We supply chimneys and heating to house builders, who now ask us for a wood-burning fireplace they can build straight into a timber-framed wall.
It heats the living room, and must be safe against timber without masonry.

1. Volume is 1,500 a year. Works cost is to stay under $1,300 a unit, with at most $40,000 of tooling.
2. Our framed opening is 1,280 mm wide, 1,035 mm high and 610 mm deep. The unit must hold the framing at its own safe distance. It may stand on a timber floor, which may warm by 50 K at most (UL 127).
3. It carries our 6 in insulated chimney: 152 mm bore, seated on a flat ring of 214 mm outside diameter, weight 400 N. The chimney is central, 231 mm ahead of the rear framing. Draught is 24 Pa.
4. It takes 450 mm logs laid sideways and gives 12.5 kW. The slowest setting must not smother the fire.
5. It burns its smoke without mains power, and without parts that need replacing at fixed intervals.
6. At least 550 x 240 mm of the fire is visible, through glass that stays clear.
7. The door closes with one hand and at most 100 N. Fully open, it stands a 100 N push at the handle.
8. Connections, measured from the casing front and the floor:
   - 4 in outdoor air on the right, 206 mm back and 125 mm up, with screws on a 114 mm square;
   - two 8 in warm-air ducts on top, 520 mm apart and 267 mm back;
   - a 6 in duct each side, 232 mm back and 422 mm up.
9. The front must finish over wall board 12.5 mm thick. With the door shut, nothing may stand more than 140 mm ahead of the casing.
10. Once the unit is walled in, every part that the fire wears out must come out through the door.
11. Mass is 220 kg at most.

**Design reasoning**

## What the wall and the fire demand

The framing fixes the outside, and the chimney fixes one axis inside it. I measure x from the centre, y back from the casing front and z up from the floor. The flue then stands at y = 377, which is 231 mm ahead of rear standoffs that end at 608.

The loads are 400 N of chimney, 150 N of logs and 100 N on the open door. Heat is the harder load: I design for about 350 °C on the firebox walls and 400 °C on the roof and flue.

## Keeping heat off timber

| Choice | Taken | Rejected, and why |
|---|---|---|
| Walls | Two sheet skins with room air rising inside | Solid insulation: it leaves no air path for the warm-air ducts |
| Smoke burning | Heated air jets | Catalyst: it needs periodic replacement |
| Firebox | Welded plate | Castings: several large patterns would strain the tooling budget |
| Floor protection | 20 mm insulating board | A taller air gap: only 3 mm of height is left |

The casing is 874 x 945 x 557 mm, with its rear corners cut at 45 degrees. Folded spacers reach 202 mm from the sides and 136 mm from the corners. Standoffs reach 88 mm up and 52 mm back. Over these the unit measures 1,276 x 1,032 mm, and 608 mm from casing front to rear.

A jacket stands inside the casing, with a 35 mm mineral blanket on top. Room air enters a louvre below the door, rises round the firebox and leaves above the door. The duct openings are knockouts, so the casing stays closed until an installer needs one.

## Air for 12.5 kW, and for a slow fire

At 70% efficiency and 15 MJ/kg, 12.5 kW takes about 4.3 kg of wood an hour, or roughly 39 m³/h of air at twice the theoretical need. The primary port is a 24 degree sector between radii of 45 and 144 mm, which is 3,900 mm². At 24 Pa it passes 0.6 x 0.0039 x 6.3 m/s, or 53 m³/h. The surplus is meant for up to 14 kW and for losses in the ducts, which are still to be worked out.

Primary air runs under the hearth, climbs two risers and falls down the inside of the glass to keep it clear. A flat damper turns under the firebox, and disc springs hold it at any setting. Fully closed, it still leaves a 14 mm hole (154 mm²).

Secondary air has its own 45 mm inlet, which is always open. It feeds four tubes with 92 jets of 3 mm, 650 mm² in all. The lever therefore cannot shut off all the air.

## Letting hot parts grow

From the bearers to the flue rim is 915 mm. At a mean rise of 280 K it grows by 915 x 12e-6 x 280, or 3 mm. A rigid flue joint would push that into the 1 mm top. The outlet instead stops 8 mm short of the anchor flange and slides on its spigot. A 12 mm ceramic fibre ring seals the gap.

Each air tube is 518 mm long and grows about 5 mm over 600 K. It is locked at its left end and slides at its right. A twist lock with a pinned tab lets it come out through the door, where a welded tube could not.

A stiffener under the top carries the chimney. With 400 N at y = 377 on a 548 mm span, the moment is 48 N m. Beside the flue hole that gives about 95 MPa.

## A door that seals and stops

The door is one iron casting with the glass pocket, rope groove and hinge knuckles cast in. A welded frame would need these added, and could warp. The 16 mm rope stands 7.5 mm out of its groove and closes to a 4 mm gap, so it is squeezed by 3.5 mm (22%).

Lifting the handle a quarter turn frees the door. Pressing it down sweeps a roller up a ramp onto a 2 degree dwell, which is too flat to throw it back. A screw clamp would need several turns.

The door opens 112 degrees, until its knuckles meet the faceplate's jamb. A 100 N push about 750 mm from the hinge, against a contact with a lever of only 15.9 mm, makes 4.7 kN. A 1 mm shim and a 10 mm steel bar therefore back the jamb, right up to the bend that the knuckles press.

## Pieces, materials and processes

Laser cutting and folding need almost no product tooling, which suits both the volume and the cost limit. The main dedicated tools are the door pattern, the refractory moulds and one small die. The die pays because the door has 12 glass retainers, or 18,000 a year.

| Pieces | Material | Process and what it asks |
|---|---|---|
| Casing, jacket, spacers | Galvanised steel, 1 mm; top stiffener 1.5 mm | Laser, fold; one bend radius, open corners |
| Firebox, ducts, bearers | S235, mostly 3 and 5 mm | Laser, fold, weld, stove paint; torch access |
| Air tray, intake duct | DC01, 1 mm | Fold or roll, weld, paint; the tray lies on the hot firebox, so no zinc |
| Anchor plate | Stainless 304, 1 mm | Laser, roll, weld; butt seams |
| Air tubes | Stainless 304, 22 x 1.5 mm | Saw, mill; jets and keyway in one set-up |
| Firebox shields | Stainless 304, 1.5 mm | Laser, fold; small enough to pass the opening |
| Door | Cast iron | Sand-cast, drill, tap; flat parting, 2 degree draft |
| Glass retainers | Stainless 304, 1.5 mm | Stamp; round corners |
| Faceplate, louvre, shelf | S235, 1.5 to 3 mm | Laser, fold, paint; louvre welded |
| Hinge pins | 42CrMo4, quenched and tempered | Turn from bar |
| Pivot bush | 11SMnPb30 | Turn from bar |
| Latch hub and dog | S355 | Turn; dog welded in |
| Handle rod, grip | Stainless 304, beech | Bend and thread; turn |
| Air lever's stem, knob | Stainless 304, beech | Saw, tap, weld to the damper; turn |

Glass-ceramic, rope, refractories, fibre baffle, blanket, base board, springs and fasteners are bought. The refractories stand loose, so they can be renewed.

## Building from the fire outwards

1. Weld the firebox with its ducts, bearers, lugs and jamb bars, then paint it.
2. Fit the damper and air tray under it.
3. Fit the shields, rear tubes, baffle, front tubes and linings through the opening.
4. Glaze and hang the door.
5. Lay the board in the base and stand the firebox on it. Add jacket, blanket, back, sides, top and fronts.
6. Fit the faceplate and louvre, then the air lever's knob. The installer adds spacers, standoffs and anchor plate.

## Check against the brief

The model that follows lacks two changes called for below, to the base board and the air channels. Both hold up its release.

| Need | Verdict |
|---|---|
| 1. Cost | Not costed: unit and tooling must both be priced before release. Folded sheet, stock tube and few dedicated tools serve it |
| 2. Opening | Met: 1,276 x 1,032 x 608 mm |
| 2. Safe distance to framing | To be tested. Spacers and standoffs fix the distance, but the casing sides are estimated at up to 165 °C |
| 2. Timber floor, UL 127 | Missed by estimate: 70 °C at the hottest place when new, but 80 to 83 °C once foil and zinc dull, against a limit of about 72 °C. The board must be thicker and the bearers lower by as much, which costs air space under the firebox; the thickness is to be worked out for dull surfaces, then tested |
| 3. Chimney | Met: 152 mm bore, 214 mm ring, 231 mm from the rear; 95 MPa in the stiffener, whose soft sheet has no guaranteed yield stress but seldom yields below 140 MPa |
| 4. Logs | Met: 509 mm between the side linings at their narrowest |
| 4. Output and slow fire | To be tested |
| 5. Smoke | No power or catalyst needed; clean burning to be tested |
| 6. View | Met: 611 x 271 mm of glass, of which the air-wash plate and its shield hide the top 8 mm; clear glass to be tested |
| 7. Closing force | To be tested; estimated at 75 N |
| 7. Push on open door | To be tested. Each 10 mm hinge-pin shank may see 2.4 kN at 13.5 mm, about 330 MPa, or 660 MPa if one knuckle alone meets the jamb. Free-cutting steel would bend at that, so the pins are of quenched and tempered 42CrMo4, which yields at 900 MPa in this thickness. Over 12.5 mm board the knuckles press the jamb within 1 mm of the bar's front edge; a bar 4.5 mm shorter would leave bare sheet there. This costs the fit over thinner board, and over 15 mm board the contact lies 3 mm ahead of the bar, so the push must be tested there too |
| 8. Connections | Met: a 122 mm hole for outdoor air, 206 mm back and 125 mm up, with screws on a 114 mm square; 210 mm holes for the 8 in ducts, 520 mm apart and 267 mm back; 160 mm holes for the 6 in ducts, 232 mm back and 422 mm up. The outdoor-air opening has no collar of its own |
| 9. Front | Met: slots allow 12.5 to 15 mm of board; the grip stands 121 mm out |
| 10. Renewal | Met for tubes, baffle, andiron, shields, and linings with their guards and brackets, which pass the 645 x 273 mm opening, some of them tilted. The air-wash plate and the duct wall, which the rear lining leaves bare for 44 mm, are welded in, so screwed-on stainless shields take their wear; the shields' life is to be tested. Missed for the air channels and the baffle stops on them, which are welded in and bare: the channels must get such shields too, with the stops on these, and how the shields clear the tubes' ends and locks is to be worked out. The flue gasket can only be changed from above. Question to the buyer: may the gasket, rated for 1,260 °C, stay out of reach? |
| 11. Mass | Estimated at 199 kg; to be weighed |

Other weak spots to watch in the burn test:

- The sides' front return ends 12 mm from the firebox face and only 2 mm from the jamb bars, unshielded. Should its zinc suffer, it must be cut back.
- The jacket is galvanised. If it runs above about 200 °C, it needs another coating.
- The damper springs may reach 285 °C, close to their limit of 300 °C; beyond it, they must be of nickel alloy.
- The air lever's knob is estimated at 50 to 65 °C, to be tested. A flat steel lever would reach 80 to 110 °C at its tip and burn a hand. It therefore ends behind the louvre, at 100 to 140 °C, and an 8 mm stainless stem, bare for 65 mm, passes only about a third of that rise on to the beech.
- The warm-air outlet above the door is small, so without ducts most heat leaves through the door and glass.
- The side linings stop 12 to 19 mm short of the rear one and bare the welded firebox wrap. If it scales there, longer linings are needed.

design.py (build123d, millimetres) builds the pieces and their assembly, and ends with product, the parts list, where each made piece names the folder of its shop programs. Part 1 of 3:

FILE: design.py
"""Wood-burning zero-clearance fireplace: a welded firebox with a glazed iron door, in a double sheet-steel casing."""
from math import atan2, cos, radians, sin, tan

from build123d import *


# Casing
WIDTH, HEIGHT, DEPTH, CORNER = 874, 945, 557, 147
SHEET, TRIM, LIGHT, HEAVY, PLATE, BLOCK = 1, 1.5, 2, 3, 5, 10  # stock thicknesses; every inside bend radius is one thickness
RIM, RIM_SCREW = 25, 13  # flange height, and its screws from the fold
RIM_SIDE_Y, RIM_CORNER_U, RIM_BACK_X = (41, 206, 372), (-74, 74), (-260, 0, 260)
TAB_Y, TAB_W, TAB_H, TAB_SCREW_Z = (68, 346), 25, 34, 26
TAB_HEAD_D = 12  # slots in the sides that pass the tab screws' heads
UPPER_Z, UPPER_SCREW_Z, OUTLET_Z = 672, (732, 884), 684  # warm air leaves below OUTLET_Z
LOWER_Z, LOWER_SCREW_Z, FOOT_SCREW_X = (33, 129), (50, 114), (-381, -127, 127, 381)
FRONT_SCREW_Y, LID_SCREW_X, LID_SCREW_Y, LID_NOTCH = 15, (-387, -178, 0, 178, 387), 19, 127
SEAM_U, SEAM_Z = 90, (47, 250, 452, 655, 858)
MARK_Y, MARK_D = (59, 370), 3  # spare pilot holes in the sides
COVER_W, COVER_H, COVER_Z, COVER_LAP = 480, 300, 210, 20
GRAVITY_X, GRAVITY_Y, GRAVITY_D = 260, 267, 210  # for 8 in ducts
BLOWER_Y, BLOWER_Z, BLOWER_D = 232, 422, 160  # for a 6 in adapter
INTAKE_Y, INTAKE_Z, INTAKE_D, INTAKE_PITCH = 206, 125, 122, 114  # for the installer's 4 in duct adapter
SLIT, BRIDGE = 3, 4  # knockouts
JACKET_GAP, JACKET_TOP, JACKET_SCREW_Z, BLANKET = 25, 880, (250, 450, 650), 35
BOARD_T, BOARD_GAP = 20, 10  # insulation in the base; it lies between the tips of the rim screws

# Spacers and standoffs
VEE_W, VEE_BASE, VEE_FEET, VEE_SCREWS, VEE_CHAMFER, VEE_WINDOW, VEE_WINDOW_R = 64, 62, 100, 80, 6, 32, 3
RIDGE_SLOT, FOLD_SLOT = 18, 32  # they ease the folds
NOSE_ANGLE, SIDE_NOSE, CORNER_NOSE = 45, 12, 6  # a slight kink behind a spacer's ridge makes room for the brake's punch
SPACER_Y, SPACER_Z, SIDE_REACH, CORNER_REACH = 134, (252, 753), 202, 136
STANDOFF_X, STANDOFF_Y, STANDOFF_H = 283, 49, 88
HAT_X, HAT_Z, HAT_SPAN, HAT_W, HAT_H, HAT_FOOT = 190, 474, 103, 25, 52, 20

# Flue and anchor plate, for a 6 in insulated chimney
FLUE_Y, FLUE_D = 377, 152
OUTLET_D, OUTLET_GROWTH, FLUE_HOLE = 162, 8, 186  # room above and round the hot outlet
FLUE_GASKET_D, FLUE_GASKET_T = 178, 12  # the outlet's rim squeezes it by a third when cold
HUG = 4  # blanket and flue gasket are cut so much smaller than their pipes
STIFFENER_W, STIFFENER_Y = 250, (4, 552)
ANCHOR, ANCHOR_PITCH, COLLAR_D, COLLAR_H, NECK_H, SPIGOT = 254, 204, 214, 44, 14, 35
SEAM, LINER_SEAM, COLLAR_SEAM = 0.5, 131, 105  # butt seams: gap, and angles round the flue

# Firebox
BOTTOM_Z, ROOF_Z, BAR_Y, BAR_Z, BAR_PLAY = 190, 655, (-29.5, 10), (260, 640), 1  # the bars reach the faceplate's bend, which the open door presses
SHIM_W = 24  # the shims fill BAR_PLAY; each is picked from 0.5 to 1.5 thick, as its welded bar gauges
BOX_HALF, BOX_BACK, TAPER, OVERHANG, WELD_GAP = 370, 485, 11, 6, 0.2
OPENING_W, SILL_Z, OPENING_H, WASH_SLOT = 645, 284, 273, 8
ASH_BED = 40  # from the hearth up to the sill
WASH_Y, RISER_Y, DIVIDER_Y, DUCT_Y, CHANNEL_X = 53, 150, 278, 457, 250
RISER_PORTS = ((74, BOTTOM_Z + PLATE, 120, 34), (26, 608, 34, 80))  # along the wall, height, and size
DIVIDER_TAB_X, DIVIDER_TAB_W = (-240, -80, 80, 240), 40
TUBE_D, TUBE_WALL, TUBE_L, TUBE_Y, TUBE_Z = 22, 1.5, 518, (150, 235, 320, 405), 582
TUBE_IN, TUBE_PLAY, TUBE_TILT_PLAY = 6, 0.4, 1  # past the left wall; play in the left and right holes
KEY_W, KEY_H, KEY_TURN, KEYWAY_W, KEYWAY_L, KEYWAY_DEEP = 3, 2, 50, 4, 14, 5.5  # twist lock
LOCK_W, LOCK_L, LOCK_HOLE, LOCK_PLAY = 8, 16, 3.5, 0.3  # pinned to the tube, the tab stands in a notch of the wall and stops it turning back
COTTER_HOLE, COTTER_D, COTTER_LEGS, COTTER_EYE, COTTER_OPEN, COTTER_AT = 3.2, 2.8, (35.2, 32), 5.6, 60, 4  # ISO 1234; its place from the wall
JET_D, JET_PITCH, JETS, JET_DIP = 3, 20, 23, 30
EYE_Z, EYE_BASE, EYE_R = 869, 50, 17
BAFFLE_W, BAFFLE_L, BAFFLE_T, BAFFLE_PLAY, BAFFLE_STOP = 494, 330, 25, 7, (18, 30)
WASH_SHIELD_W, WASH_SHIELD_H = (632, 492), 88  # its upright leg fits between the channels
DUCT_SHIELD_W, DUCT_SHIELD_H, DUCT_SHIELD_Z = 480, 38, 571  # between the rear lining and the baffle
SHIELD_SCREW_X = (-80, 80)  # so close together that wide holes let the shields grow
BRICK_T, BRICK_H, REAR_BRICK_W, SIDE_BRICK_L, SIDE_BRICK_FROM, SLAB_T = 38, 330, 554, 355, 55, 25
GUARD_W, GUARD_TOE, BRACKET_W, BRACKET_LEG = 45, (40, 40), 25, 30
ANDIRON_Y, ANDIRON_NECK, ANDIRON_FOOT, ANDIRON_W, ANDIRON_H = 70, 70, 36, 170, 160
BEARER_Y, BEARER_BOLT_Y, BEARER_BOLT_U, BEARER_BOLT_Z, BEARER_LEG = (140, 470), 125, -44, (40, 155), 30

# Air control
PIVOT_X, PIVOT_Y, LEVER_L, LEVER_W, LEVER_SWING, LEVER_SET = 236, 115, 140, 22, 13, 10
PORT_R, PORT_ANGLES, BLADE_ANGLE = (45, 144), (91, 115), 28  # 3900 mm2 of primary air, for 14 kW at 24 Pa of draught
IDLE_D, IDLE_AT = 14, 115  # hole in the blade that keeps the glass washed at the lowest burn
SECONDARY_AT, SECONDARY_D = (230, 315), 45  # inlet for the tubes, always open
BUSH_D, BUSH_BORE, BUSH_L, BUSH_FLANGE, FRICTION_WASHER = 10, 6.4, 9, (21, 2), (10.5, 30, 2.5)
DISC_D, DISC_T, DISC_CONE = (20, 10.2), 0.5, 0.65  # two in series, each pressed 0.4, give 235 N
GUIDE_W, GUIDE_DROP, GUIDE_PLAY = 120, 20, 1
TRAY_X, TRAY_Y, TRAY_Z, TRAY_LIP = (150, 310), (143, 352), 62, 22
DUCT_D, DUCT_L = 100, 105  # spigot for a 4 in adapter
STEM_D, STEM_L, STEM_IN, STEM_TAP = 8, 94, 15, 10  # slim and stainless, it leads little heat from the lever to the knob
KNOB_D, KNOB_L, KNOB_R, KNOB_BORE, KNOB_DEEP, KNOB_SINK_D, KNOB_SINK = 25, 30, 3, 8.2, 14, 10, 8

# Door; its origin lies on the casting's parting plane
DOOR_W, DOOR_H, DOOR_Y, DOOR_Z, DOOR_FRONT, DOOR_BACK, BEVEL = 715, 376, -18, 428, 10, 14, 27
SIGHT_W, SIGHT_H, DRAFT = 611, 271, 2
GLASS_W, GLASS_H, GLASS_T = 632, 298, 4
TAPE, TAPE_SQUEEZED, TAPE_LAP, GLASS_GAP = 3, 2.25, 7.5, 4  # they take up the casting's tolerance
ROPE_D, ROPE_W, ROPE_H, ROPE_R, GROOVE_W, GROOVE, LIP = 16, 689, 352, 24, 15, 8.5, 4  # 5/8 in rope
FRAME_W, RETAINER_X, RETAINER_Y, RETAINER_OUT = 11, (-260, -90, 90, 260), (-80, 80), 4.5
RETAINER_W, RETAINER_L, RETAINER_HEEL, RETAINER_R, RETAINER_TAP = 16, 20, 4.5, 2, 8
HINGE_X, HINGE_PITCH, KNUCKLE_D, KNUCKLE_H, LUG_W, LUG_H = -374, 272, 24, 32, 20, 25
PIN_D, PIN_L, SHANK_D, ECCENTRIC, PIN_PLAY, PIN_CHAMFER, PIN_SLOT = 12.5, 27, 10, 0.8, 0.1, 0.8, (1.5, 2)
HINGE_PLAY = 0.5  # it lets a welded lug lean by one degree
DOOR_SWING = 112

# Handle and latch
HANDLE_X, HANDLE_DIP, HANDLE_SWING, BOSS_H = 328, 45, 90, 11
ROD_D, ROD_PITCH, ROD_THREAD, ROD_OUT, ROD_BEND, ROD_R, ROD_LEG, ROD_TAP = 12, 1.75, 47, 43, 65, 20, 82, 14
GRIP_L, GRIP_D, GRIP_R, GRIP_BORE, GRIP_DEEP, GRIP_SINK_D, GRIP_SINK = 76, (23, 33), 3, 12.2, 50, 14, 18  # the hot screw lies deep
HUB_D, HUB_L, HUB_GAP, HUB_DEEP, HUB_CHAMFER = 18, 35, 3, 16, 0.5  # the gap allows one more turn of the rod
HUB_BODY, HUB_NOSE_D, HUB_MOUTH = 18, 16, 1.5  # the slimmer nose swings clear of the notch, the chamfered mouth clears the rope
CROSS_D, CROSS_HEAD, CROSS_CLEAR, CROSS_AT, CROSS_ANGLE = 5, 8.5, 5.2, 8, 150  # 1.6 d from the ends of hub and rod
DOG_D, DOG_PLAY, DOG_L, DOG_HEAD, DOG_REACH, DOG_AT = 8, 0.2, 37, (12, 3), 27, 27
ROLLER_D, ROLLER_L, ROLLER_PLAY = 14, 18, 0.5
NOTCH_X, NOTCH_H, PAD_W, STOP_FACE, STOP_CORNER = 340, 72, 18, (10, 17), (7, -22)
KEEPER_FACE = ((2, 2), (13, 12), (38, 12))  # slope and length of the dwell, the ramp and the lead-in

# Faceplate, ash shelf and louvre
TRIM_W, TRIM_H, TRIM_Y, TRIM_Z, TRIM_DEEP, TRIM_BEVEL = 892, 598, -32.5, 393, 20, 9  # it lies on a wall board of 12.5
WINDOW_W, WINDOW_H, JAMB, JAMB_SCREW_Y, JAMB_SCREW_Z = 779, 493, 27, -16, (393, 622)
JAMB_TRAVEL = 2.5  # slots let the faceplate come forward over a wall board of up to 15
SHELF_W, SHELF_Z, SHELF_DEEP, SHELF_END, SHELF_R, SHELF_LEG, SHELF_SCREW_X = 774, 231, 57, 45, 20, 36, (-330, 0, 330)
AIR_MARKS, AIR_MARK_Y = ((223, 6), (231.5, 4.5), (238.5, 3)), -46  # place and size: much air to little
FASCIA_Z, FASCIA_H, FASCIA_PLAY, LEVER_NOTCH = 180, 46, 0.2, 14
POINTER_X, POINTER_Z, POINTER_R = 356, 207, 9  # arrow cut in the fascia
LOUVRE_SCREW_Z = (203, 218)  # above the combs, where a driver reaches them
SLATS, SLAT_PITCH, SLAT_Z, SLAT_DEEP, COMB_X = 4, 8, 152, 16, (-365, 0, 365)
SLAT_STEP, SLAT_STEP_X, SLAT_STAGGER = 6, 168, 16  # each slat steps forward further out than the one below

# Holes for screws
CLEAR, PILOT, SMALL_CLEAR, SMALL_PILOT = 5.3, 3.6, 4, 2.6  # 4.8 and 3.5 sheet-metal screws
M4_CLEAR, M5_CLEAR, M6_CLEAR = 4.5, 5.5, 6.6
M5_WIDE, M6_WIDE, CLINCH_HOLE = 6.5, 8, 8.7  # wide holes take up the weldment's tolerance

LOW = (Align.CENTER, Align.CENTER, Align.MIN)
HIGH = (Align.CENTER, Align.CENTER, Align.MAX)
UP, DOWN, RIGHT, AHEAD = Vector(0, 0, 1), Vector(0, 0, -1), Vector(1, 0, 0), Vector(0, -1, 0)


# ---------------------------------------------------------------- layout

def inset(points, by):
    """A polyline moved to its left; it is closed if it ends where it starts."""
    corners = [Vector(p) for p in points]
    left = [UP.cross(b - a).normalized() for a, b in zip(corners, corners[1:])]
    left = [left[-1], *left, left[0]] if corners[0] == corners[-1] else [left[0], *left, left[-1]]
    return [c + (a + b) * by / (1 + a.dot(b)) for c, a, b in zip(corners, left, left[1:])]


def symmetric(half):
    """A right-hand run of points, continued by its mirror image."""
    return [Vector(p) for p in half] + [Vector(-Vector(p).X, Vector(p).Y) for p in half[::-1] if Vector(p).X]


def spots(plane, across, up, sunk=0):
    return [plane.location * Pos(u, v, -sunk) for u in across for v in up]


def pair(places):
    """Right-hand places, then their left-hand twins."""
    def flip(v):
        return Vector(-v.X, v.Y, v.Z)
    return places + [Plane(flip(p.origin), -flip(p.x_dir), flip(p.z_dir)).location for p in map(Plane, places)]


def wall_x(y):
    """Half the firebox's inside width."""
    return BOX_HALF - (y - PLATE) * tan(radians(TAPER))


def between_walls(front, back, gap):
    return symmetric([(wall_x(y) - gap, y) for y in (front, back)])


def lever_reach(y):
    """Half the width that the air lever sweeps."""
    return (PIVOT_Y - y) * tan(radians(LEVER_SWING)) + LEVER_W / 2 / cos(radians(LEVER_SWING))


def casing_plan(front):
    return symmetric([(HALF, front), (HALF, DEPTH - CORNER), (HALF - CORNER, DEPTH)])


HALF, TOP_Z, WASH_Z, WINDOW_X = WIDTH / 2, HEIGHT - SHEET, SILL_Z + OPENING_H, WINDOW_W / 2
SKIN, LINING = inset(casing_plan(0), SHEET), inset(casing_plan(0), 2 * SHEET)  # outer and inner face of the walls
POCKET_W, POCKET_H, LAND = GLASS_W + 2 * GLASS_GAP, GLASS_H + 2 * GLASS_GAP, GLASS_T + 2 * TAPE_SQUEEZED + SHEET
SPIGOT_D, KNUCKLE_Y = FLUE_D + 2 * SHEET, (-HINGE_PITCH / 2, HINGE_PITCH / 2)
FACE_X, FASCIA_X, ROD_START = WINDOW_X + TRIM + BAR_PLAY, WINDOW_X - FASCIA_PLAY, -DOOR_BACK - HUB_GAP - HUB_DEEP
FLOOR_Z, BOX_H, KEYWAY_Z = SILL_Z - ASH_BED - SLAB_T, ROOF_Z - BOTTOM_Z - PLATE, TUBE_IN + HEAVY / 2
BEARER_Z = SHEET + BOARD_T
KEYWAY_ENTRY = (TUBE_D - TUBE_WALL) / 2 * sin(radians(KEY_TURN / 2))

SIDE = Plane.YZ.offset(HALF)
SLANT = Plane((HALF - CORNER / 2, DEPTH - CORNER / 2, 0), (-1, 1, 0), (1, 1, 0))
BACK = Plane((0, DEPTH, 0), (-1, 0, 0), (0, 1, 0))
TOP = Plane.XY.offset(TOP_Z)
FIRE_WALL = Plane((BOX_HALF, PLATE, FLOOR_Z), (-sin(radians(TAPER)), cos(radians(TAPER)), 0), (-cos(radians(TAPER)), -sin(radians(TAPER)), 0))
LIE_BACK, HANG = Rot(0, 0, 180) * Rot(90, 0, 0), Rot(0, 180, 0)  # pans whose flanges point rearward, and downward
STAND = Rot(90, 0, 0)  # plates that face the room

TOP_AT = Pos(0, 0, TOP_Z) * HANG
UPPER_AT = Pos(0, 0, UPPER_Z) * LIE_BACK
COVER_AT = BACK.location * Pos(0, COVER_Z, -SHEET)
JACKET_AT = Pos(0, 0, BOTTOM_Z)
JACKET_TOP_AT = Pos(0, 0, JACKET_TOP) * HANG
STIFFENER_AT = Pos(0, 0, TOP_Z - SHEET) * HANG
ANCHOR_AT = Pos(0, FLUE_Y, TOP_Z)
EYE_AT = Pos(0, FLUE_Y, EYE_Z) * Rot(0, 0, 90) * Pos(HEAVY + WELD_GAP - OUTLET_D / 2, BLOCK / 2) * STAND
FACE_AT = Pos(0, PLATE, DOOR_Z) * STAND
FLOOR_AT = Pos(0, 0, FLOOR_Z - PLATE)
BOTTOM_AT = Pos(0, 0, BOTTOM_Z)
WRAP_AT = Pos(0, 0, BOTTOM_Z + PLATE)
CHANNEL_AT = Pos(0, 0, WASH_Z)
WASH_SHIELD_AT = Pos(0, 0, WASH_Z - TRIM)
DUCT_WALL_AT = Pos(0, DUCT_Y + HEAVY, FLOOR_Z) * STAND
DUCT_SHIELD_AT = Pos(0, DUCT_Y, DUCT_SHIELD_Z) * STAND
BEARERS_AT = [Pos(0, y, BEARER_Z) * STAND for y in BEARER_Y]
TRAY_AT = Pos(0, 0, TRAY_Z)
PIVOT_AT = Pos(PIVOT_X, PIVOT_Y, BOTTOM_Z)
DAMPER_AT = PIVOT_AT * Pos(0, 0, -PLATE) * Rot(0, 0, LEVER_SET)
STEM_AT = DAMPER_AT * Pos(0, STEM_IN - LEVER_L, PLATE / 2) * STAND
KNOB_AT = STEM_AT * Pos(0, 0, STEM_L - KNOB_DEEP)
ANDIRON_AT = Pos(0, ANDIRON_Y, FLOOR_Z) * LIE_BACK
DOOR_AT = Pos(0, DOOR_Y, DOOR_Z) * STAND
HUB_AT = DOOR_AT * Pos(HANDLE_X, 0, -DOOR_BACK - HUB_GAP) * Rot(180, 0, 0)
DOG_HEAD_AT = HUB_AT * Pos(DOG_REACH, 0, DOG_AT) * Rot(0, 90, 0)
CROSS_SCREW_AT = HUB_AT * Rot(0, 0, -CROSS_ANGLE) * Pos(HUB_D / 2, 0, CROSS_AT) * Rot(0, 90, 0)
ROD_AT = DOOR_AT * Pos(HANDLE_X, 0, 0) * Rot(0, 0, -HANDLE_DIP)
GRIP_AT = ROD_AT * Pos(0, 0, ROD_OUT) * Rot(0, ROD_BEND, 0) * Pos(0, 0, ROD_LEG - GRIP_DEEP)
TRIM_AT = Pos(0, TRIM_Y, TRIM_Z) * LIE_BACK
SHELF_AT = Pos(0, 0, SHELF_Z) * HANG
FASCIA_AT = Pos(0, TRIM_Y, FASCIA_Z) * LIE_BACK

SIDE_SPACERS = pair([p * Rot(0, 0, 90) for p in spots(SIDE, [SPACER_Y], SPACER_Z, SHEET)])
CORNER_SPACERS = pair([p * Rot(0, 0, 90) for p in spots(SLANT, [0], SPACER_Z, SHEET)])
STANDOFFS = pair(spots(TOP, [STANDOFF_X], [STANDOFF_Y]))
HATS = [p * Rot(0, 0, 90) for p in spots(BACK, (-HAT_X, HAT_X), [HAT_Z], SHEET)]
GRAVITY_PORTS = pair(spots(TOP, [GRAVITY_X], [GRAVITY_Y]))
LUGS = [Pos(HINGE_X, DOOR_Y, DOOR_Z + y - KNUCKLE_H / 2) for y in KNUCKLE_Y]
JAMB_BARS = [Plane.YZ.offset(x).location for x in (FACE_X, -FACE_X - BLOCK)]
JAMB_SHIMS = [Plane.YZ.offset(x).location for x in (FACE_X - BAR_PLAY, -FACE_X)]
RISERS = [WRAP_AT * Pos(0, 0, BOX_H / 2) * Rot(0, a, 0) for a in (0, 180)]
TUBES = [Pos(-CHANNEL_X - HEAVY - TUBE_IN, y, TUBE_Z) * Rot(0, 90, 0) * Rot(0, 0, JET_DIP - 90) for y in TUBE_Y]
COTTERS = [Pos(COTTER_AT - CHANNEL_X, y - TUBE_D / 2, TUBE_Z) * STAND * Rot(0, 0, -90) for y in TUBE_Y]
LOCK_TABS = [p * Pos(0, 0, -TUBE_D) for p in COTTERS]
BAFFLE_STOPS = pair([Pos(CHANNEL_X - BAFFLE_STOP[0] / 2, DUCT_Y - BAFFLE_L - BAFFLE_PLAY, TUBE_Z + TUBE_D / 2 + BAFFLE_T * 0.8) * STAND])
SIDE_BRICKS = pair([FIRE_WALL.location * Pos(SIDE_BRICK_FROM + SIDE_BRICK_L / 2, -BRICK_H / 2, 0)])
GUARDS = pair([FIRE_WALL.location * Pos(SIDE_BRICK_FROM - 2 * LIGHT, -BRICK_H / 2, BRICK_T + LIGHT) * Rot(0, 0, -90)])
BRACKETS = pair([FIRE_WALL.location * Pos(SIDE_BRICK_FROM + BRACKET_W, FLOOR_Z - WASH_Z, BRICK_T + LIGHT) * Rot(-90, 0, 0)])
RETAINERS = [DOOR_AT * Rot(0, 0, turn) * Pos(u, size / 2 + RETAINER_OUT, -LAND) * HANG
             for turn, size, row in ((0, POCKET_H, RETAINER_X), (90, POCKET_W, RETAINER_Y),
                                     (180, POCKET_H, RETAINER_X), (270, POCKET_W, RETAINER_Y)) for u in row]

# Screws: each place is the underside of a head
def rim_screws(z):
    return pair(spots(SIDE, RIM_SIDE_Y, [z]) + spots(SLANT, RIM_CORNER_U, [z])) + spots(BACK, RIM_BACK_X, [z])


def foot_screws(places, pitch=VEE_SCREWS):
    return [p * Pos(x, 0, SHEET) for p in places for x in (-pitch / 2, pitch / 2)]


BASE_SCREWS, TOP_SCREWS = rim_screws(RIM_SCREW), rim_screws(TOP_Z - RIM_SCREW)
LID_SCREWS = spots(TOP, LID_SCREW_X, [LID_SCREW_Y], -SHEET)
UPPER_SCREWS = pair(spots(SIDE, [FRONT_SCREW_Y], UPPER_SCREW_Z))
LOWER_SCREWS = pair(spots(SIDE, [FRONT_SCREW_Y], LOWER_SCREW_Z))
SEAM_SCREWS = pair(spots(SLANT, [SEAM_U], SEAM_Z, SHEET))
JACKET_SCREWS = pair(spots(Plane.XZ, [HALF - JACKET_GAP / 2], JACKET_SCREW_Z, SHEET))
COVER_SCREWS = [COVER_AT * Pos(i * (COVER_W - COVER_LAP) / 2, j * (COVER_H - COVER_LAP) / 2, SHEET) for i in (-1, 0, 1) for j in (-1, 0, 1) if i or j]
CASING_SCREWS = BASE_SCREWS + TOP_SCREWS + LID_SCREWS + UPPER_SCREWS + LOWER_SCREWS + SEAM_SCREWS + JACKET_SCREWS + COVER_SCREWS
ANCHOR_SCREWS = [ANCHOR_AT * Pos(0, 0, SHEET) * p for p in GridLocations(ANCHOR_PITCH, ANCHOR_PITCH, 2, 2)]
TAB_SCREWS = pair([p * HANG for p in spots(SIDE, TAB_Y, [TAB_SCREW_Z], SHEET)])
ADAPTER_SCREWS = [SIDE.location * Pos(INTAKE_Y, INTAKE_Z, -SHEET) * p for p in GridLocations(INTAKE_PITCH, INTAKE_PITCH, 2, 2)]
FOOT_SCREWS = spots(Plane.XZ, FOOT_SCREW_X, [RIM_SCREW])
WALL_SPACER_SCREWS = foot_screws(SIDE_SPACERS + CORNER_SPACERS)
STANDOFF_SCREWS, HAT_SCREWS = foot_screws(STANDOFFS), foot_screws(HATS, HAT_SPAN + HAT_FOOT)

SMALL_SCREWS = FOOT_SCREWS + WALL_SPACER_SCREWS + STANDOFF_SCREWS + HAT_SCREWS
FRONT_BOLTS = pair(spots(SIDE, [BEARER_BOLT_Y], BEARER_BOLT_Z, SHEET))
REAR_BOLTS = pair(spots(SLANT, [BEARER_BOLT_U], BEARER_BOLT_Z, SHEET))
CLINCH_NUTS = [p * Pos(0, 0, -SHEET - HEAVY) * HANG for p in FRONT_BOLTS + REAR_BOLTS]
JAMB_SCREWS = pair([p * HANG for p in spots(Plane.YZ.offset(WINDOW_X), [JAMB_SCREW_Y], JAMB_SCREW_Z)])
LOUVRE_SCREWS = pair([p * HANG for p in spots(Plane.YZ.offset(FASCIA_X - TRIM), [JAMB_SCREW_Y], LOUVRE_SCREW_Z)])
SHELF_SCREWS = spots(Plane.XZ.offset(HEAVY), SHELF_SCREW_X, [SHELF_Z - SHELF_LEG + 10])
ANDIRON_SCREWS = spots(Plane.XY.offset(FLOOR_Z + PLATE), (-20, 20), [ANDIRON_Y + ANDIRON_FOOT - 12])
BRACKET_SCREWS = [p * Pos(0, -18, LIGHT) for p in BRACKETS]
WASH_SCREWS = [Pos(x, WASH_Y / 2, WASH_Z - TRIM) * HANG for x in SHIELD_SCREW_X]
DUCT_SCREWS = spots(Plane.XZ.offset(TRIM - DUCT_Y), SHIELD_SCREW_X, [DUCT_SHIELD_Z - 10])  # below the tubes
TRAY_SCREWS = [Pos(x, y, BOTTOM_Z - SHEET) * HANG for x, y in
               [(TRAY_X[0] - 13, y) for y in (TRAY_Y[0] + 25, TRAY_Y[1] - 25)] + [(x, TRAY_Y[1] + 13) for x in (TRAY_X[0] + 25, TRAY_X[1] - 25)]]
RETAINER_SCREWS = [p * Pos(0, 0, TRIM) for p in RETAINERS]
SET_SCREW_AT = Pos(SHANK_D / 2 + 5 - PIN_PLAY / 4, -ECCENTRIC, -8) * Rot(0, 90, 0)  # in its lug


# ---------------------------------------------------------------- features

def strip(points, t):
    """Section of a bent sheet whose metal lies to the left of the points."""
    with BuildSketch() as section:
        with BuildLine():
            FilletPolyline(*inset(points, t / 2), radius=1.5 * t)
        trace(line_width=t)
    return section.sketch


def bent(points, t, start, end, plane=Plane.XY):
    extrude(plane.offset(start) * strip(points, t), end - start, dir=plane.z_dir)


def plate(points, t):
    with BuildSketch() as outline:
        Polygon(*points, align=None)
    extrude(outline.sketch, t, dir=UP)


def flange(a, b, height, t, onward=(), lean=0):
    """Folds a flange up from a plate on z = 0, which lies to the left of the line a-b."""
    run = Vector(b) - Vector(a)
    bent([(-3 * t, 0), (0, 0), (lean, height), *onward], t, 0, run.length, Plane(b, run.cross(UP), -run))


def pan(outline, heights, t, lips=()):
    """A plate with a flange on each edge and open corners; some flanges end in an outward lip."""
    outline = [*outline, outline[0]]
    flat = inset(outline, 2 * t)
    plate(flat[:-1], t)
    for i, (a, b, height) in enumerate(zip(flat, flat[1:], heights)):
        along = (b - a).normalized() * t
        out = along.cross(UP) * 2
        flange(a + out + along, b + out - along, height - t * (i in lips), t, [(TRAY_LIP, height - t)] * (i in lips))


def pierce(places, d, piece_at=Location()):
    with Locations(*[piece_at.inverse() * p * Pos(0, 0, SHEET) for p in places]):
        Cylinder(d / 2, 12, align=HIGH, mode=Mode.SUBTRACT)


def knockout(places, d, piece_at=Location()):
    """A disc that hangs on three bridges."""
    with BuildSketch(*[Plane(piece_at.inverse() * p) for p in places]) as slits:
        Circle(d / 2)
        Circle(d / 2 - SLIT, mode=Mode.SUBTRACT)
        with PolarLocations(d / 2, 3, 90):
            Rectangle(4 * SLIT, BRIDGE, mode=Mode.SUBTRACT)
    extrude(slits.sketch, 3 * SHEET, both=True, mode=Mode.SUBTRACT)


def sector(radii, angles):
    with BuildSketch() as fan:
        Circle(radii[1])
        Circle(radii[0], mode=Mode.SUBTRACT)
        Polygon((0, 0), *[Vector(2 * radii[1], 0).rotate(Axis.Z, a) for a in angles], align=None, mode=Mode.INTERSECT)
    return fan.sketch


def rolled(d, t, height):
    """A rolled shell with its butt seam toward +x."""
    with BuildPart() as shell:
        with BuildSketch():
            Circle(d / 2)
            Circle(d / 2 - t, mode=Mode.SUBTRACT)
            with Locations((d / 2, 0)):
                Rectangle(4 * t, SEAM, mode=Mode.SUBTRACT)
        extrude(amount=height)
    return shell.part


# ---------------------------------------------------------------- casing

def make_base():
    with BuildPart() as base:
        pan(casing_plan(SHEET), [RIM] * 6, SHEET)
        tabs = [Plane(p) for p in pair(spots(SIDE, TAB_Y, [0]))]
        with BuildSketch(*tabs) as tab:  # floor tabs, folded up for transport
            with Locations((0, RIM)):
                RectangleRounded(TAB_W - TRIM, 2 * (TAB_H - RIM), 4)
        with BuildSketch(*tabs) as slits:
            with Locations((-TAB_W / 2, RIM), (TAB_W / 2, RIM)):
                Rectangle(TRIM, 2 * RIM - 10)
        extrude(tab.sketch, -SHEET)
        extrude(slits.sketch, -SHEET, mode=Mode.SUBTRACT)
        pierce(BASE_SCREWS, CLEAR)
        pierce(TAB_SCREWS, PILOT)
        pierce(FOOT_SCREWS, SMALL_PILOT)
    return base.part


def make_base_board():
    """Foil side up, it keeps the firebox's heat off a timber floor; the bearers stand on it."""
    with BuildPart() as board:
        plate(inset(casing_plan(BOARD_GAP), BOARD_GAP), BOARD_T)
    return board.part


def make_top():
    with BuildPart() as top:
        pan(casing_plan(SHEET), [RIM] * 6, SHEET)
        knockout(GRAVITY_PORTS, GRAVITY_D, TOP_AT)
        pierce([p * q for p in GRAVITY_PORTS for q in PolarLocations(GRAVITY_D / 2 + 5, 3, 30)], PILOT, TOP_AT)
        pierce([ANCHOR_AT], FLUE_HOLE, TOP_AT)
        pierce(TOP_SCREWS + ANCHOR_SCREWS, CLEAR, TOP_AT)
        pierce(LID_SCREWS, PILOT, TOP_AT)
        pierce(STANDOFF_SCREWS, SMALL_PILOT, TOP_AT)
    return top.part


def make_top_stiffener():
    """It carries the anchor plate and the chimney to the casing's front and back."""
    with BuildPart() as stiffener:
        bent(symmetric([(-STIFFENER_W / 2, RIM), (-STIFFENER_W / 2, 0)]), TRIM, -STIFFENER_Y[1], -STIFFENER_Y[0], Plane.XZ)
        pierce([ANCHOR_AT], FLUE_HOLE, STIFFENER_AT)
        pierce(ANCHOR_SCREWS, PILOT, STIFFENER_AT)
        pierce(LID_SCREWS, CLEAR, STIFFENER_AT)
    return stiffener.part


def side_wall():
    x = HALF - SHEET
    with BuildPart() as side:
        bent([(x, 3 * SHEET), SKIN[1], SKIN[2] - SLANT.x_dir * 3], SHEET, 2 * SHEET, TOP_Z - 2 * SHEET)
        bent([(FACE_X + BLOCK + 2, SHEET), (x, SHEET), (x, RIM)], SHEET, RIM + 3, TOP_Z - RIM - 3)  # front return
        knockout(spots(SIDE, [BLOWER_Y], [BLOWER_Z]), BLOWER_D)
        pierce(BASE_SCREWS + TOP_SCREWS + UPPER_SCREWS + LOWER_SCREWS, PILOT)
        pierce(SEAM_SCREWS + JACKET_SCREWS, CLEAR)
        with BuildSketch(*map(Plane, spots(SIDE, TAB_Y, [0]))):  # open below, behind the floor tabs
            SlotCenterToCenter(2 * TAB_SCREW_Z, TAB_HEAD_D, rotation=90)
        extrude(amount=-3 * SHEET, mode=Mode.SUBTRACT)
        pierce(FRONT_BOLTS + REAR_BOLTS, M6_WIDE)
        pierce(WALL_SPACER_SCREWS, SMALL_PILOT)
        pierce(spots(SIDE, MARK_Y, [z + s * VEE_SCREWS / 2 for z in SPACER_Z for s in (-1, 1)]), MARK_D)
    return side.part


def make_right_side():
    with BuildPart() as side:
        add(side_wall())
        knockout(spots(SIDE, [INTAKE_Y], [INTAKE_Z]), INTAKE_D)
        pierce(ADAPTER_SCREWS, PILOT)
    return side.part


def make_left_side():
    with BuildPart() as side:
        add(side_wall())
        mirror(about=Plane.YZ, mode=Mode.REPLACE)
    return side.part


def make_back():
    fold = LINING[2] + SLANT.x_dir * SHEET / sin(radians(45))
    with BuildPart() as back:
        bent(symmetric([fold - SLANT.x_dir * (RIM - SHEET), fold]), SHEET, 2 * SHEET, TOP_Z - 2 * SHEET)
        with BuildSketch(Plane(COVER_AT)):
            RectangleRounded(COVER_W - 2 * COVER_LAP, COVER_H - 2 * COVER_LAP, 10)
        extrude(amount=-SHEET, mode=Mode.SUBTRACT)
        pierce(BASE_SCREWS + TOP_SCREWS + SEAM_SCREWS + COVER_SCREWS, PILOT)
        pierce(HAT_SCREWS, SMALL_PILOT)
    return back.part


def make_rear_cover():
    with BuildPart() as cover:
        with BuildSketch():
            RectangleRounded(COVER_W, COVER_H, 6)
        extrude(amount=SHEET)
        pierce(COVER_SCREWS, CLEAR, COVER_AT)
    return cover.part


def make_upper_front():
    height, x = HEIGHT - UPPER_Z, HALF - 2 * SHEET
    ends = [x, STANDOFF_X + LID_NOTCH / 2, STANDOFF_X - LID_NOTCH / 2]
    ends += [-e for e in ends[::-1]]
    with BuildPart() as front:
        plate(symmetric([(WINDOW_X, OUTLET_Z - UPPER_Z), (WINDOW_X, 0), (x, 0), (x, height - 2 * SHEET)]), SHEET)
        flange((HALF, 0), (HALF, height - RIM - 2), RIM, SHEET)
        flange((-HALF, height - RIM - 2), (-HALF, 0), RIM, SHEET)
        for a, b in zip(ends[::2], ends[1::2]):  # the top flange stops short of the standoffs
            flange((a, height), (b, height), RIM, SHEET)
        pierce(UPPER_SCREWS + LID_SCREWS, CLEAR, UPPER_AT)
    return front.part


def make_lower_front():
    (low, high), x = LOWER_Z, HALF - 2 * SHEET
    with BuildPart() as front:
        plate(symmetric([(x, 0), (x, high)]), SHEET)
        flange((HALF, low), (HALF, high), RIM, SHEET)
        flange((-HALF, high), (-HALF, low), RIM, SHEET)
        flange((WINDOW_X, high + 2 * SHEET), (-WINDOW_X, high + 2 * SHEET), RIM, SHEET)  # stiffener
        pierce(LOWER_SCREWS, CLEAR, LIE_BACK)
        pierce(FOOT_SCREWS, SMALL_CLEAR, LIE_BACK)
    return front.part


def make_jacket():
    side, corner, back = inset(casing_plan(3 * SHEET), JACKET_GAP)[:3]
    with BuildPart() as jacket:
        bent(symmetric([(HALF - 4, side.Y), side, corner, back]), SHEET, 0, JACKET_TOP - BOTTOM_Z - 2 * SHEET)
        knockout(pair(spots(SIDE, [BLOWER_Y], [BLOWER_Z], JACKET_GAP)), BLOWER_D, JACKET_AT)
        pierce(JACKET_SCREWS, PILOT, JACKET_AT)
    return jacket.part


def make_jacket_top():  # its long front flange shields the upper front
    with BuildPart() as top:
        pan(inset(casing_plan(JACKET_GAP), JACKET_GAP - SHEET), [RIM] * 5 + [JACKET_TOP - OUTLET_Z], SHEET)
        knockout(pair([Pos(GRAVITY_X, GRAVITY_Y)]), GRAVITY_D)
        pierce([Pos(0, FLUE_Y, SHEET)], FLUE_HOLE)
    return top.part


def make_blanket():
    """It hugs the flue and covers the knockouts' slits; the installer cuts it where he fits a duct."""
    with BuildPart() as blanket:
        plate(inset(casing_plan(JACKET_GAP), JACKET_GAP), BLANKET)
        with Locations((0, FLUE_Y, BLANKET)):
            Hole((OUTLET_D - HUG) / 2)
    return blanket.part


def vee_leg(reach, nose):
    """The inside of a vee's right leg, from its foot up to the apex."""
    half = radians(NOSE_ANGLE / 2) if nose else atan2(VEE_BASE / 2, reach + SHEET)
    apex = Vector(0, reach - 2 * SHEET + SHEET / sin(half))
    kink = [apex + Vector(tan(half), -1) * nose] if nose else []
    return [Vector(VEE_BASE / 2, 0), *kink, apex]


def vee(reach, ridge_slots, slot_length, nose=0):
    """A strip folded to a vee on two feet, with slots along its folds."""
    leg = vee_leg(reach, nose)
    fold = (leg[0] - leg[1]).get_angle(RIGHT)
    with BuildPart() as part:
        bent(symmetric([(VEE_FEET / 2, 0), *leg])[::-1], SHEET, -VEE_W / 2, VEE_W / 2, Plane.XZ)
        ends = part.edges().filter_by(Axis.Z).group_by(Axis.X)
        chamfer(ends[0] + ends[-1], VEE_CHAMFER)
        with BuildSketch(*[Plane.XZ.offset(y) for y in ridge_slots]):
            Polygon((0, reach - 2 * SHEET), (5, reach + SHEET), (-5, reach + SHEET), align=None)
        extrude(amount=slot_length / 2, both=True, mode=Mode.SUBTRACT)
        with BuildSketch(Plane.XZ):
            with Locations((VEE_BASE / 2 + 2 * SHEET * tan(radians(fold / 2)), 2 * SHEET)):
                add(sector((SHEET / 2, 3 * SHEET), (270 - fold, 270)))
            mirror(about=Plane.YZ)
        extrude(amount=FOLD_SLOT / 2, both=True, mode=Mode.SUBTRACT)
        pierce(foot_screws([Location()]), SMALL_CLEAR)
    return part.part


def spacer(reach, nose, window, below_tip):
    foot, kink, _ = (Vector(p.X, 0, p.Y) for p in vee_leg(reach, nose))
    down = (foot - kink).normalized()
    leg = Plane(kink + down * (kink.Z - reach + below_tip), AHEAD, down.cross(-AHEAD))
    with BuildPart() as part:
        add(vee(reach, [0], FOLD_SLOT, nose))
        with BuildSketch(*map(Plane, pair([leg.location]))):
            add(window)
        extrude(amount=2 * SHEET, both=True, mode=Mode.SUBTRACT)
    return part.part


def make_side_spacer():
    return spacer(SIDE_REACH, SIDE_NOSE, RectangleRounded(VEE_WINDOW, VEE_WINDOW, VEE_WINDOW_R), 31)


def make_corner_spacer():
    return spacer(CORNER_REACH, CORNER_NOSE, Circle(VEE_WINDOW / 2), 25)


def make_top_standoff():
    with BuildPart() as standoff:
        add(vee(STANDOFF_H, (-VEE_W / 4, VEE_W / 4), RIDGE_SLOT))
        pierce(foot_screws([Pos(0, 11)]), SMALL_CLEAR)  # spare holes
    return standoff.part


def make_rear_standoff():
    x = HAT_SPAN / 2 - SHEET
    with BuildPart() as hat:
        bent(symmetric([(x + HAT_FOOT, 0), (x, 0), (x, HAT_H - SHEET)])[::-1], SHEET, -HAT_W / 2, HAT_W / 2, Plane.XZ)
        pierce(HAT_SCREWS, SMALL_CLEAR, HATS[0])
    return hat.part


# ---------------------------------------------------------------- anchor plate

def make_anchor_flange():
    with BuildPart() as anchor:
        with BuildSketch():
            RectangleRounded(ANCHOR, ANCHOR, 8)
            Circle((SPIGOT_D + WELD_GAP) / 2, mode=Mode.SUBTRACT)
        extrude(amount=SHEET)
        pierce(ANCHOR_SCREWS, CLEAR, ANCHOR_AT)
    return anchor.part


def make_collar_spigot():
    return rolled(SPIGOT_D, SHEET, SPIGOT + NECK_H)


def make_collar_liner():
    return rolled(SPIGOT_D + 2 * SHEET + WELD_GAP, SHEET, COLLAR_H - 2 * SHEET)


def make_collar_neck():
    return rolled(COLLAR_D - 2 * SHEET - WELD_GAP, SHEET, NECK_H + 8)


def make_collar_skirt():
    return rolled(COLLAR_D, SHEET, COLLAR_H - NECK_H - SHEET)


def make_collar_ring():
    with BuildPart() as ring:
        with BuildSketch():
            Circle(COLLAR_D / 2)
            Circle((SPIGOT_D + WELD_GAP) / 2, mode=Mode.SUBTRACT)
            Rectangle(COLLAR_D, SHEET, align=(Align.MIN, Align.CENTER), mode=Mode.SUBTRACT)  # seam
        extrude(amount=SHEET)
    return ring.part


def make_flue_gasket():
    """It sits snug on the spigot, and seals between the anchor flange and the rim of the outlet."""
    return washer(SPIGOT_D - HUG, FLUE_GASKET_D, FLUE_GASKET_T)



def make_firebox_face():
    with BuildPart() as face:
        with BuildSketch() as outline:
            Polygon(*symmetric([(FACE_X, z - DOOR_Z) for z in (BOTTOM_Z, ROOF_Z + PLATE)]), align=None)
            Polygon(*symmetric([(OPENING_W / 2, z - DOOR_Z) for z in (SILL_Z, WASH_Z + HEAVY + WASH_SLOT)]), align=None, mode=Mode.SUBTRACT)
            Rectangle(NOTCH_X, NOTCH_H, align=(Align.MIN, Align.CENTER), mode=Mode.SUBTRACT)  # passes the latch
            with Locations((PIVOT_X, BOTTOM_Z - DOOR_Z)):
                Rectangle(GUIDE_W, 2 * GUIDE_DROP)
            fillet(outline.vertices(), 3)
            with Locations((PIVOT_X, BOTTOM_Z + HEAVY - DOOR_Z)):  # this slot carries the air lever, and its ends stop it
                Rectangle(2 * lever_reach(0), HEAVY + PLATE + GUIDE_PLAY, align=(Align.CENTER, Align.MAX), mode=Mode.SUBTRACT)
        extrude(amount=PLATE)
        pierce(SHELF_SCREWS, 5, FACE_AT)
    return face.part

def jamb_strip(width, t, hole):
    with BuildPart() as bar:
        with BuildSketch():
            with Locations((BAR_Y[0], BAR_Z[0])):
                RectangleRounded(width, BAR_Z[1] - BAR_Z[0], 3, align=Align.MIN)
            with Locations(*[(JAMB_SCREW_Y, z) for z in JAMB_SCREW_Z]):
                Circle(hole / 2, mode=Mode.SUBTRACT)
        extrude(amount=t)
    return bar.part


def make_jamb_bar():
    """It carries the faceplate, and backs the jamb that the open door meets."""
    return jamb_strip(BAR_Y[1] - BAR_Y[0], BLOCK, 5)  # M5


def make_jamb_shim():
    """It is tacked to its bar, and the jamb lies on it over the bar's whole length."""
    return jamb_strip(SHIM_W, BAR_PLAY, M5_WIDE)


def make_firebox_wrap():
    """Refractories and air ducts shield it from the flames. Its ports lead primary air into the risers and out to the air wash."""
    with BuildPart() as wrap:
        bent(inset(between_walls(PLATE, BOX_BACK, 0), -HEAVY), HEAVY, 0, BOX_H)
        for along, z, width, height in RISER_PORTS:
            with BuildSketch(*[Plane(WRAP_AT.inverse() * p) for p in pair([FIRE_WALL.location * Pos(along, FLOOR_Z - z)])]):
                RectangleRounded(width, height, 5)
            extrude(amount=-HEAVY, mode=Mode.SUBTRACT)
    return wrap.part

def make_riser():
    """It closes a duct against the face and the wrap, in which the primary air warms."""
    x, end = FACE_X - OVERHANG, wall_x(RISER_Y - HEAVY) + HEAVY / cos(radians(TAPER)) + WELD_GAP
    with BuildPart() as riser:
        bent([(x, PLATE), (x, RISER_Y), (end, RISER_Y)], HEAVY, -BOX_H / 2, BOX_H / 2)
    return riser.part


def box_plan():
    """Roof and bottom; their front corners close the risers."""
    ear, back = RISER_Y + OVERHANG, BOX_BACK + HEAVY + OVERHANG
    return symmetric([(FACE_X, PLATE), (FACE_X, ear), *[(wall_x(y) + HEAVY + OVERHANG, y) for y in (ear, back)]])


def make_firebox_roof():
    with BuildPart() as roof:
        plate(box_plan(), PLATE)
        pierce([Pos(0, FLUE_Y, PLATE)], OUTLET_D - 2 * HEAVY)
    return roof.part


def make_firebox_bottom():
    with BuildPart() as bottom:
        plate(box_plan(), PLATE)
        with BuildSketch():
            with Locations((PIVOT_X, PIVOT_Y)):
                add(sector(PORT_R, PORT_ANGLES))
            with Locations(SECONDARY_AT):
                Circle(SECONDARY_D / 2)
            with Locations(*[(x, DIVIDER_Y - PLATE / 2) for x in DIVIDER_TAB_X]):
                Rectangle(DIVIDER_TAB_W + WELD_GAP, PLATE + WELD_GAP)
        extrude(amount=PLATE, mode=Mode.SUBTRACT)
        pierce(TRAY_SCREWS, 5, BOTTOM_AT)
        pierce([PIVOT_AT * HANG], 6, BOTTOM_AT)
    return bottom.part


def make_air_divider():
    """It bears the floor, and parts the primary air ahead of it from the secondary air behind."""
    with BuildPart() as divider:
        with BuildSketch():
            Polygon(*symmetric([(wall_x(DIVIDER_Y) - WELD_GAP, z) for z in (0, FLOOR_Z - BOTTOM_Z - 2 * PLATE)]), align=None)
            with Locations(*[(x, 0) for x in DIVIDER_TAB_X]):
                Rectangle(DIVIDER_TAB_W, 2 * PLATE)
        extrude(amount=PLATE)
    return divider.part


def make_firebox_floor():
    """Beneath it, primary air flows to the risers and secondary air to the rear duct."""
    with BuildPart() as floor:
        plate(between_walls(PLATE, DUCT_Y, WELD_GAP), PLATE)
        pierce(ANDIRON_SCREWS, 5, FLOOR_AT)
    return floor.part


def make_duct_wall():
    """Its upper corners open into the side channels."""
    x, web, shoulder = wall_x(DUCT_Y + HEAVY) - WELD_GAP, CHANNEL_X + HEAVY, WASH_Z + HEAVY - FLOOR_Z
    with BuildPart() as wall:
        plate(symmetric([(x, -PLATE), (x, shoulder), (web, shoulder), (web, ROOF_Z - FLOOR_Z)]), HEAVY)
        pierce(DUCT_SCREWS, 5, DUCT_WALL_AT)
    return wall.part


def make_air_wash():
    x, fold = wall_x(WASH_Y) - WELD_GAP, WASH_Y - 2 * HEAVY
    with BuildPart() as wash:
        plate(symmetric([(wall_x(PLATE) - WELD_GAP, PLATE), (x, fold)]), HEAVY)
        flange((x, WASH_Y), (-x, WASH_Y), ROOF_Z - WASH_Z, HEAVY)
        pierce(WASH_SCREWS, 5, CHANNEL_AT)
    return wash.part


def make_wash_shield():
    """It takes the flames below and behind the air-wash plate, and comes out through the door."""
    wide, leg = (w / 2 for w in WASH_SHIELD_W)
    with BuildPart() as shield:
        plate(symmetric([(wide, PLATE + HEAVY), (wide, WASH_Y - TRIM)]), TRIM)
        flange((leg, WASH_Y + TRIM), (-leg, WASH_Y + TRIM), WASH_SHIELD_H, TRIM)
        pierce(WASH_SCREWS, M5_WIDE, WASH_SHIELD_AT)
    return shield.part


def make_duct_shield():
    """It covers the duct wall where the rear lining leaves it bare."""
    with BuildPart() as shield:
        Box(DUCT_SHIELD_W, DUCT_SHIELD_H, TRIM, align=LOW)
        pierce(DUCT_SCREWS, M5_WIDE, DUCT_SHIELD_AT)
    return shield.part


def air_channel():
    with BuildPart() as channel:
        plate([*[(wall_x(y) - WELD_GAP, y) for y in (WASH_Y, DUCT_Y)], *[(CHANNEL_X + 2 * HEAVY, y) for y in (DUCT_Y, WASH_Y)]], HEAVY)
        flange((CHANNEL_X, DUCT_Y), (CHANNEL_X, WASH_Y), ROOF_Z - WASH_Z, HEAVY)
        pierce(BRACKET_SCREWS, 5, CHANNEL_AT)
    return channel.part


def make_right_channel():
    with BuildPart() as channel:
        add(air_channel())
        pierce(spots(Plane.YZ.offset(CHANNEL_X + HEAVY), TUBE_Y, [TUBE_Z]), TUBE_D + TUBE_TILT_PLAY, CHANNEL_AT)  # the tubes slide here as they grow
    return channel.part


def make_left_channel():
    with BuildPart() as channel:
        add(air_channel())
        mirror(about=Plane.YZ, mode=Mode.REPLACE)
        with BuildSketch(*[Plane(CHANNEL_AT.inverse() * p * Pos(0, 0, TUBE_IN) * Rot(0, 0, -KEY_TURN / 2)) for p in TUBES]):
            Circle((TUBE_D + TUBE_PLAY) / 2)
            with Locations((TUBE_D / 2, 0)):
                Rectangle(2 * KEY_H, KEY_W, mode=Mode.SUBTRACT)  # key
        extrude(amount=HEAVY, mode=Mode.SUBTRACT)
        with Locations(*[CHANNEL_AT.inverse() * p for p in LOCK_TABS]):
            Box(LOCK_W + LOCK_PLAY, 2 * LOCK_L, 2 * (LIGHT + LOCK_PLAY), mode=Mode.SUBTRACT)  # notch for the lock tab
    return channel.part


def make_baffle_stop():
    with BuildPart() as stop:
        Box(*BAFFLE_STOP, HEAVY, align=LOW)
    return stop.part


def make_flue_outlet():
    """It ends short of the anchor plate, and slides on that plate's spigot as it grows."""
    return rolled(OUTLET_D, HEAVY, TOP_Z - OUTLET_GROWTH - ROOF_Z - PLATE)


def make_lifting_eye():
    """It stands edgewise at the front of the flue, where a brush's bristles part round it."""
    with BuildPart() as eye:
        with BuildSketch():
            Polygon((0, EYE_BASE / 2), (0, -EYE_BASE / 2), (EYE_R, -EYE_R), (EYE_R, EYE_R), align=None)
            with Locations((EYE_R, 0)):
                Circle(EYE_R)
                Circle(EYE_R / 2, mode=Mode.SUBTRACT)
        extrude(amount=BLOCK)
    return eye.part


def bearer(half, lean, reach, bolts, at):
    """A cross member under the firebox; room air passes its windows."""
    height, x = BOTTOM_Z - BEARER_Z, half - 2 * HEAVY
    with BuildPart() as part:
        plate(symmetric([(x, 2 * HEAVY), (x, height)]), HEAVY)
        flange((-x + 2 * HEAVY, 0), (x - 2 * HEAVY, 0), BEARER_LEG, HEAVY)
        flange((half, 2 * HEAVY), (half, height), reach, HEAVY, lean=lean)
        flange((-half, height), (-half, 2 * HEAVY), reach, HEAVY, lean=lean)
        with BuildSketch():
            with Locations((0, height / 2)), GridLocations(220, 0, 3, 1):
                RectangleRounded(180, 110, 15)
        extrude(amount=HEAVY, mode=Mode.SUBTRACT)
        pierce(bolts, CLINCH_HOLE, at)
    return part.part


def make_front_bearer():
    with BuildPart() as part:
        add(bearer(LINING[0].X, 0, BEARER_LEG, FRONT_BOLTS, BEARERS_AT[0]))
        with Locations((PIVOT_X, BOTTOM_Z - BEARER_Z, 0)):
            Box(110, 16, HEAVY, align=LOW, mode=Mode.SUBTRACT)  # passes the damper
    return part.part


def make_rear_bearer():
    return bearer(LINING[1].X + LINING[1].Y - BEARER_Y[1], BEARER_LEG, BEARER_LEG, REAR_BOLTS, BEARERS_AT[1])


def make_hinge_lug():
    with BuildPart() as lug:
        with BuildSketch():
            with Locations((0, -ECCENTRIC)):
                Circle(LUG_W / 2)
                Rectangle(LUG_W, ECCENTRIC - DOOR_Y, align=(Align.CENTER, Align.MIN))
                Circle(SHANK_D / 2, mode=Mode.SUBTRACT)
        extrude(amount=-LUG_H)
        pierce([SET_SCREW_AT], 5)
    return lug.part


def make_keeper():
    """x runs rearward from the face. The roller climbs the lead-in and the ramp onto a dwell too flat to throw it back, and stops on the heel."""
    dwell, heel = radians(KEEPER_FACE[0][0]), -ROLLER_D / 2
    seat = DOOR_Y + DOOR_BACK + HUB_GAP + DOG_AT - PLATE - ROLLER_D / 2 / cos(dwell)
    track = [Vector(seat, 0)]
    for slope, length in KEEPER_FACE:
        track.append(track[-1] + (-length * tan(radians(slope)), length))
    with BuildPart() as keeper:
        plate([(0, track[-1].Y), (0, heel - BLOCK), (seat + 12, heel - BLOCK), (seat + 12, heel), (seat - heel * tan(dwell), heel), *track[1:]], BLOCK)
    return keeper.part



def make_air_tray():
    """It lies upstream of the damper."""
    (left, right), (front, back), height = TRAY_X, TRAY_Y, BOTTOM_Z - TRAY_Z
    with BuildPart() as tray:
        pan([Vector(left, front), Vector(right, front), Vector(right, back), Vector(left, back)], [height] * 4, SHEET, lips=(2, 3))
        with Locations((PIVOT_X, front, height)):
            Box(2 * (lever_reach(2 * PIVOT_Y - front) + 2 * GUIDE_PLAY), 4 * SHEET, 2 * (PLATE + GUIDE_PLAY), mode=Mode.SUBTRACT)  # passes the lever
        pierce(spots(Plane.YZ.offset(right), [INTAKE_Y], [INTAKE_Z]), DUCT_D + WELD_GAP, TRAY_AT)
        pierce(TRAY_SCREWS, M5_CLEAR, TRAY_AT)
    return tray.part


def make_intake_duct():
    """It ends short of the casing: it draws room air from the louvre until the installer's adapter slips over it."""
    return rolled(DUCT_D, SHEET, DUCT_L)


def make_damper():
    with BuildPart() as damper:
        with BuildSketch():
            add(sector((PORT_R[0] - 10, PORT_R[1] + 6), (90 - BLADE_ANGLE / 2, 90 + BLADE_ANGLE / 2)))
            SlotArc(Line((0, LEVER_W / 2 - LEVER_L), (0, PORT_R[0]), mode=Mode.PRIVATE), LEVER_W)
            Circle(FRICTION_WASHER[1] / 2 + 1)
            Circle(BUSH_D / 2 + 0.15, mode=Mode.SUBTRACT)
            with Locations((0, IDLE_AT)):
                Circle(IDLE_D / 2, mode=Mode.SUBTRACT)
            with Locations((0, -LEVER_L)):
                Rectangle(STEM_D + WELD_GAP, 2 * STEM_IN, mode=Mode.SUBTRACT)  # takes the stem
        extrude(amount=PLATE)
    return damper.part


def make_pivot_bush():
    """The screw clamps it solid to the firebox; the damper turns on it, and its length sets the disc springs."""
    with BuildPart() as bush:
        Cylinder(BUSH_D / 2, BUSH_L, align=LOW)
        with Locations((0, 0, BUSH_L)):
            Cylinder(BUSH_FLANGE[0] / 2, BUSH_FLANGE[1], align=LOW)
        Hole(BUSH_BORE / 2)
    return bush.part


def make_lever_stem():
    """It is welded into the slotted end of the lever."""
    with BuildPart() as stem:
        Cylinder(STEM_D / 2, STEM_L, align=LOW)
        with Locations((0, 0, STEM_L)):
            Cylinder(2, STEM_TAP, align=HIGH, mode=Mode.SUBTRACT)  # M4
            Cylinder(1.65, STEM_TAP + 2, align=HIGH, mode=Mode.SUBTRACT)
    return stem.part
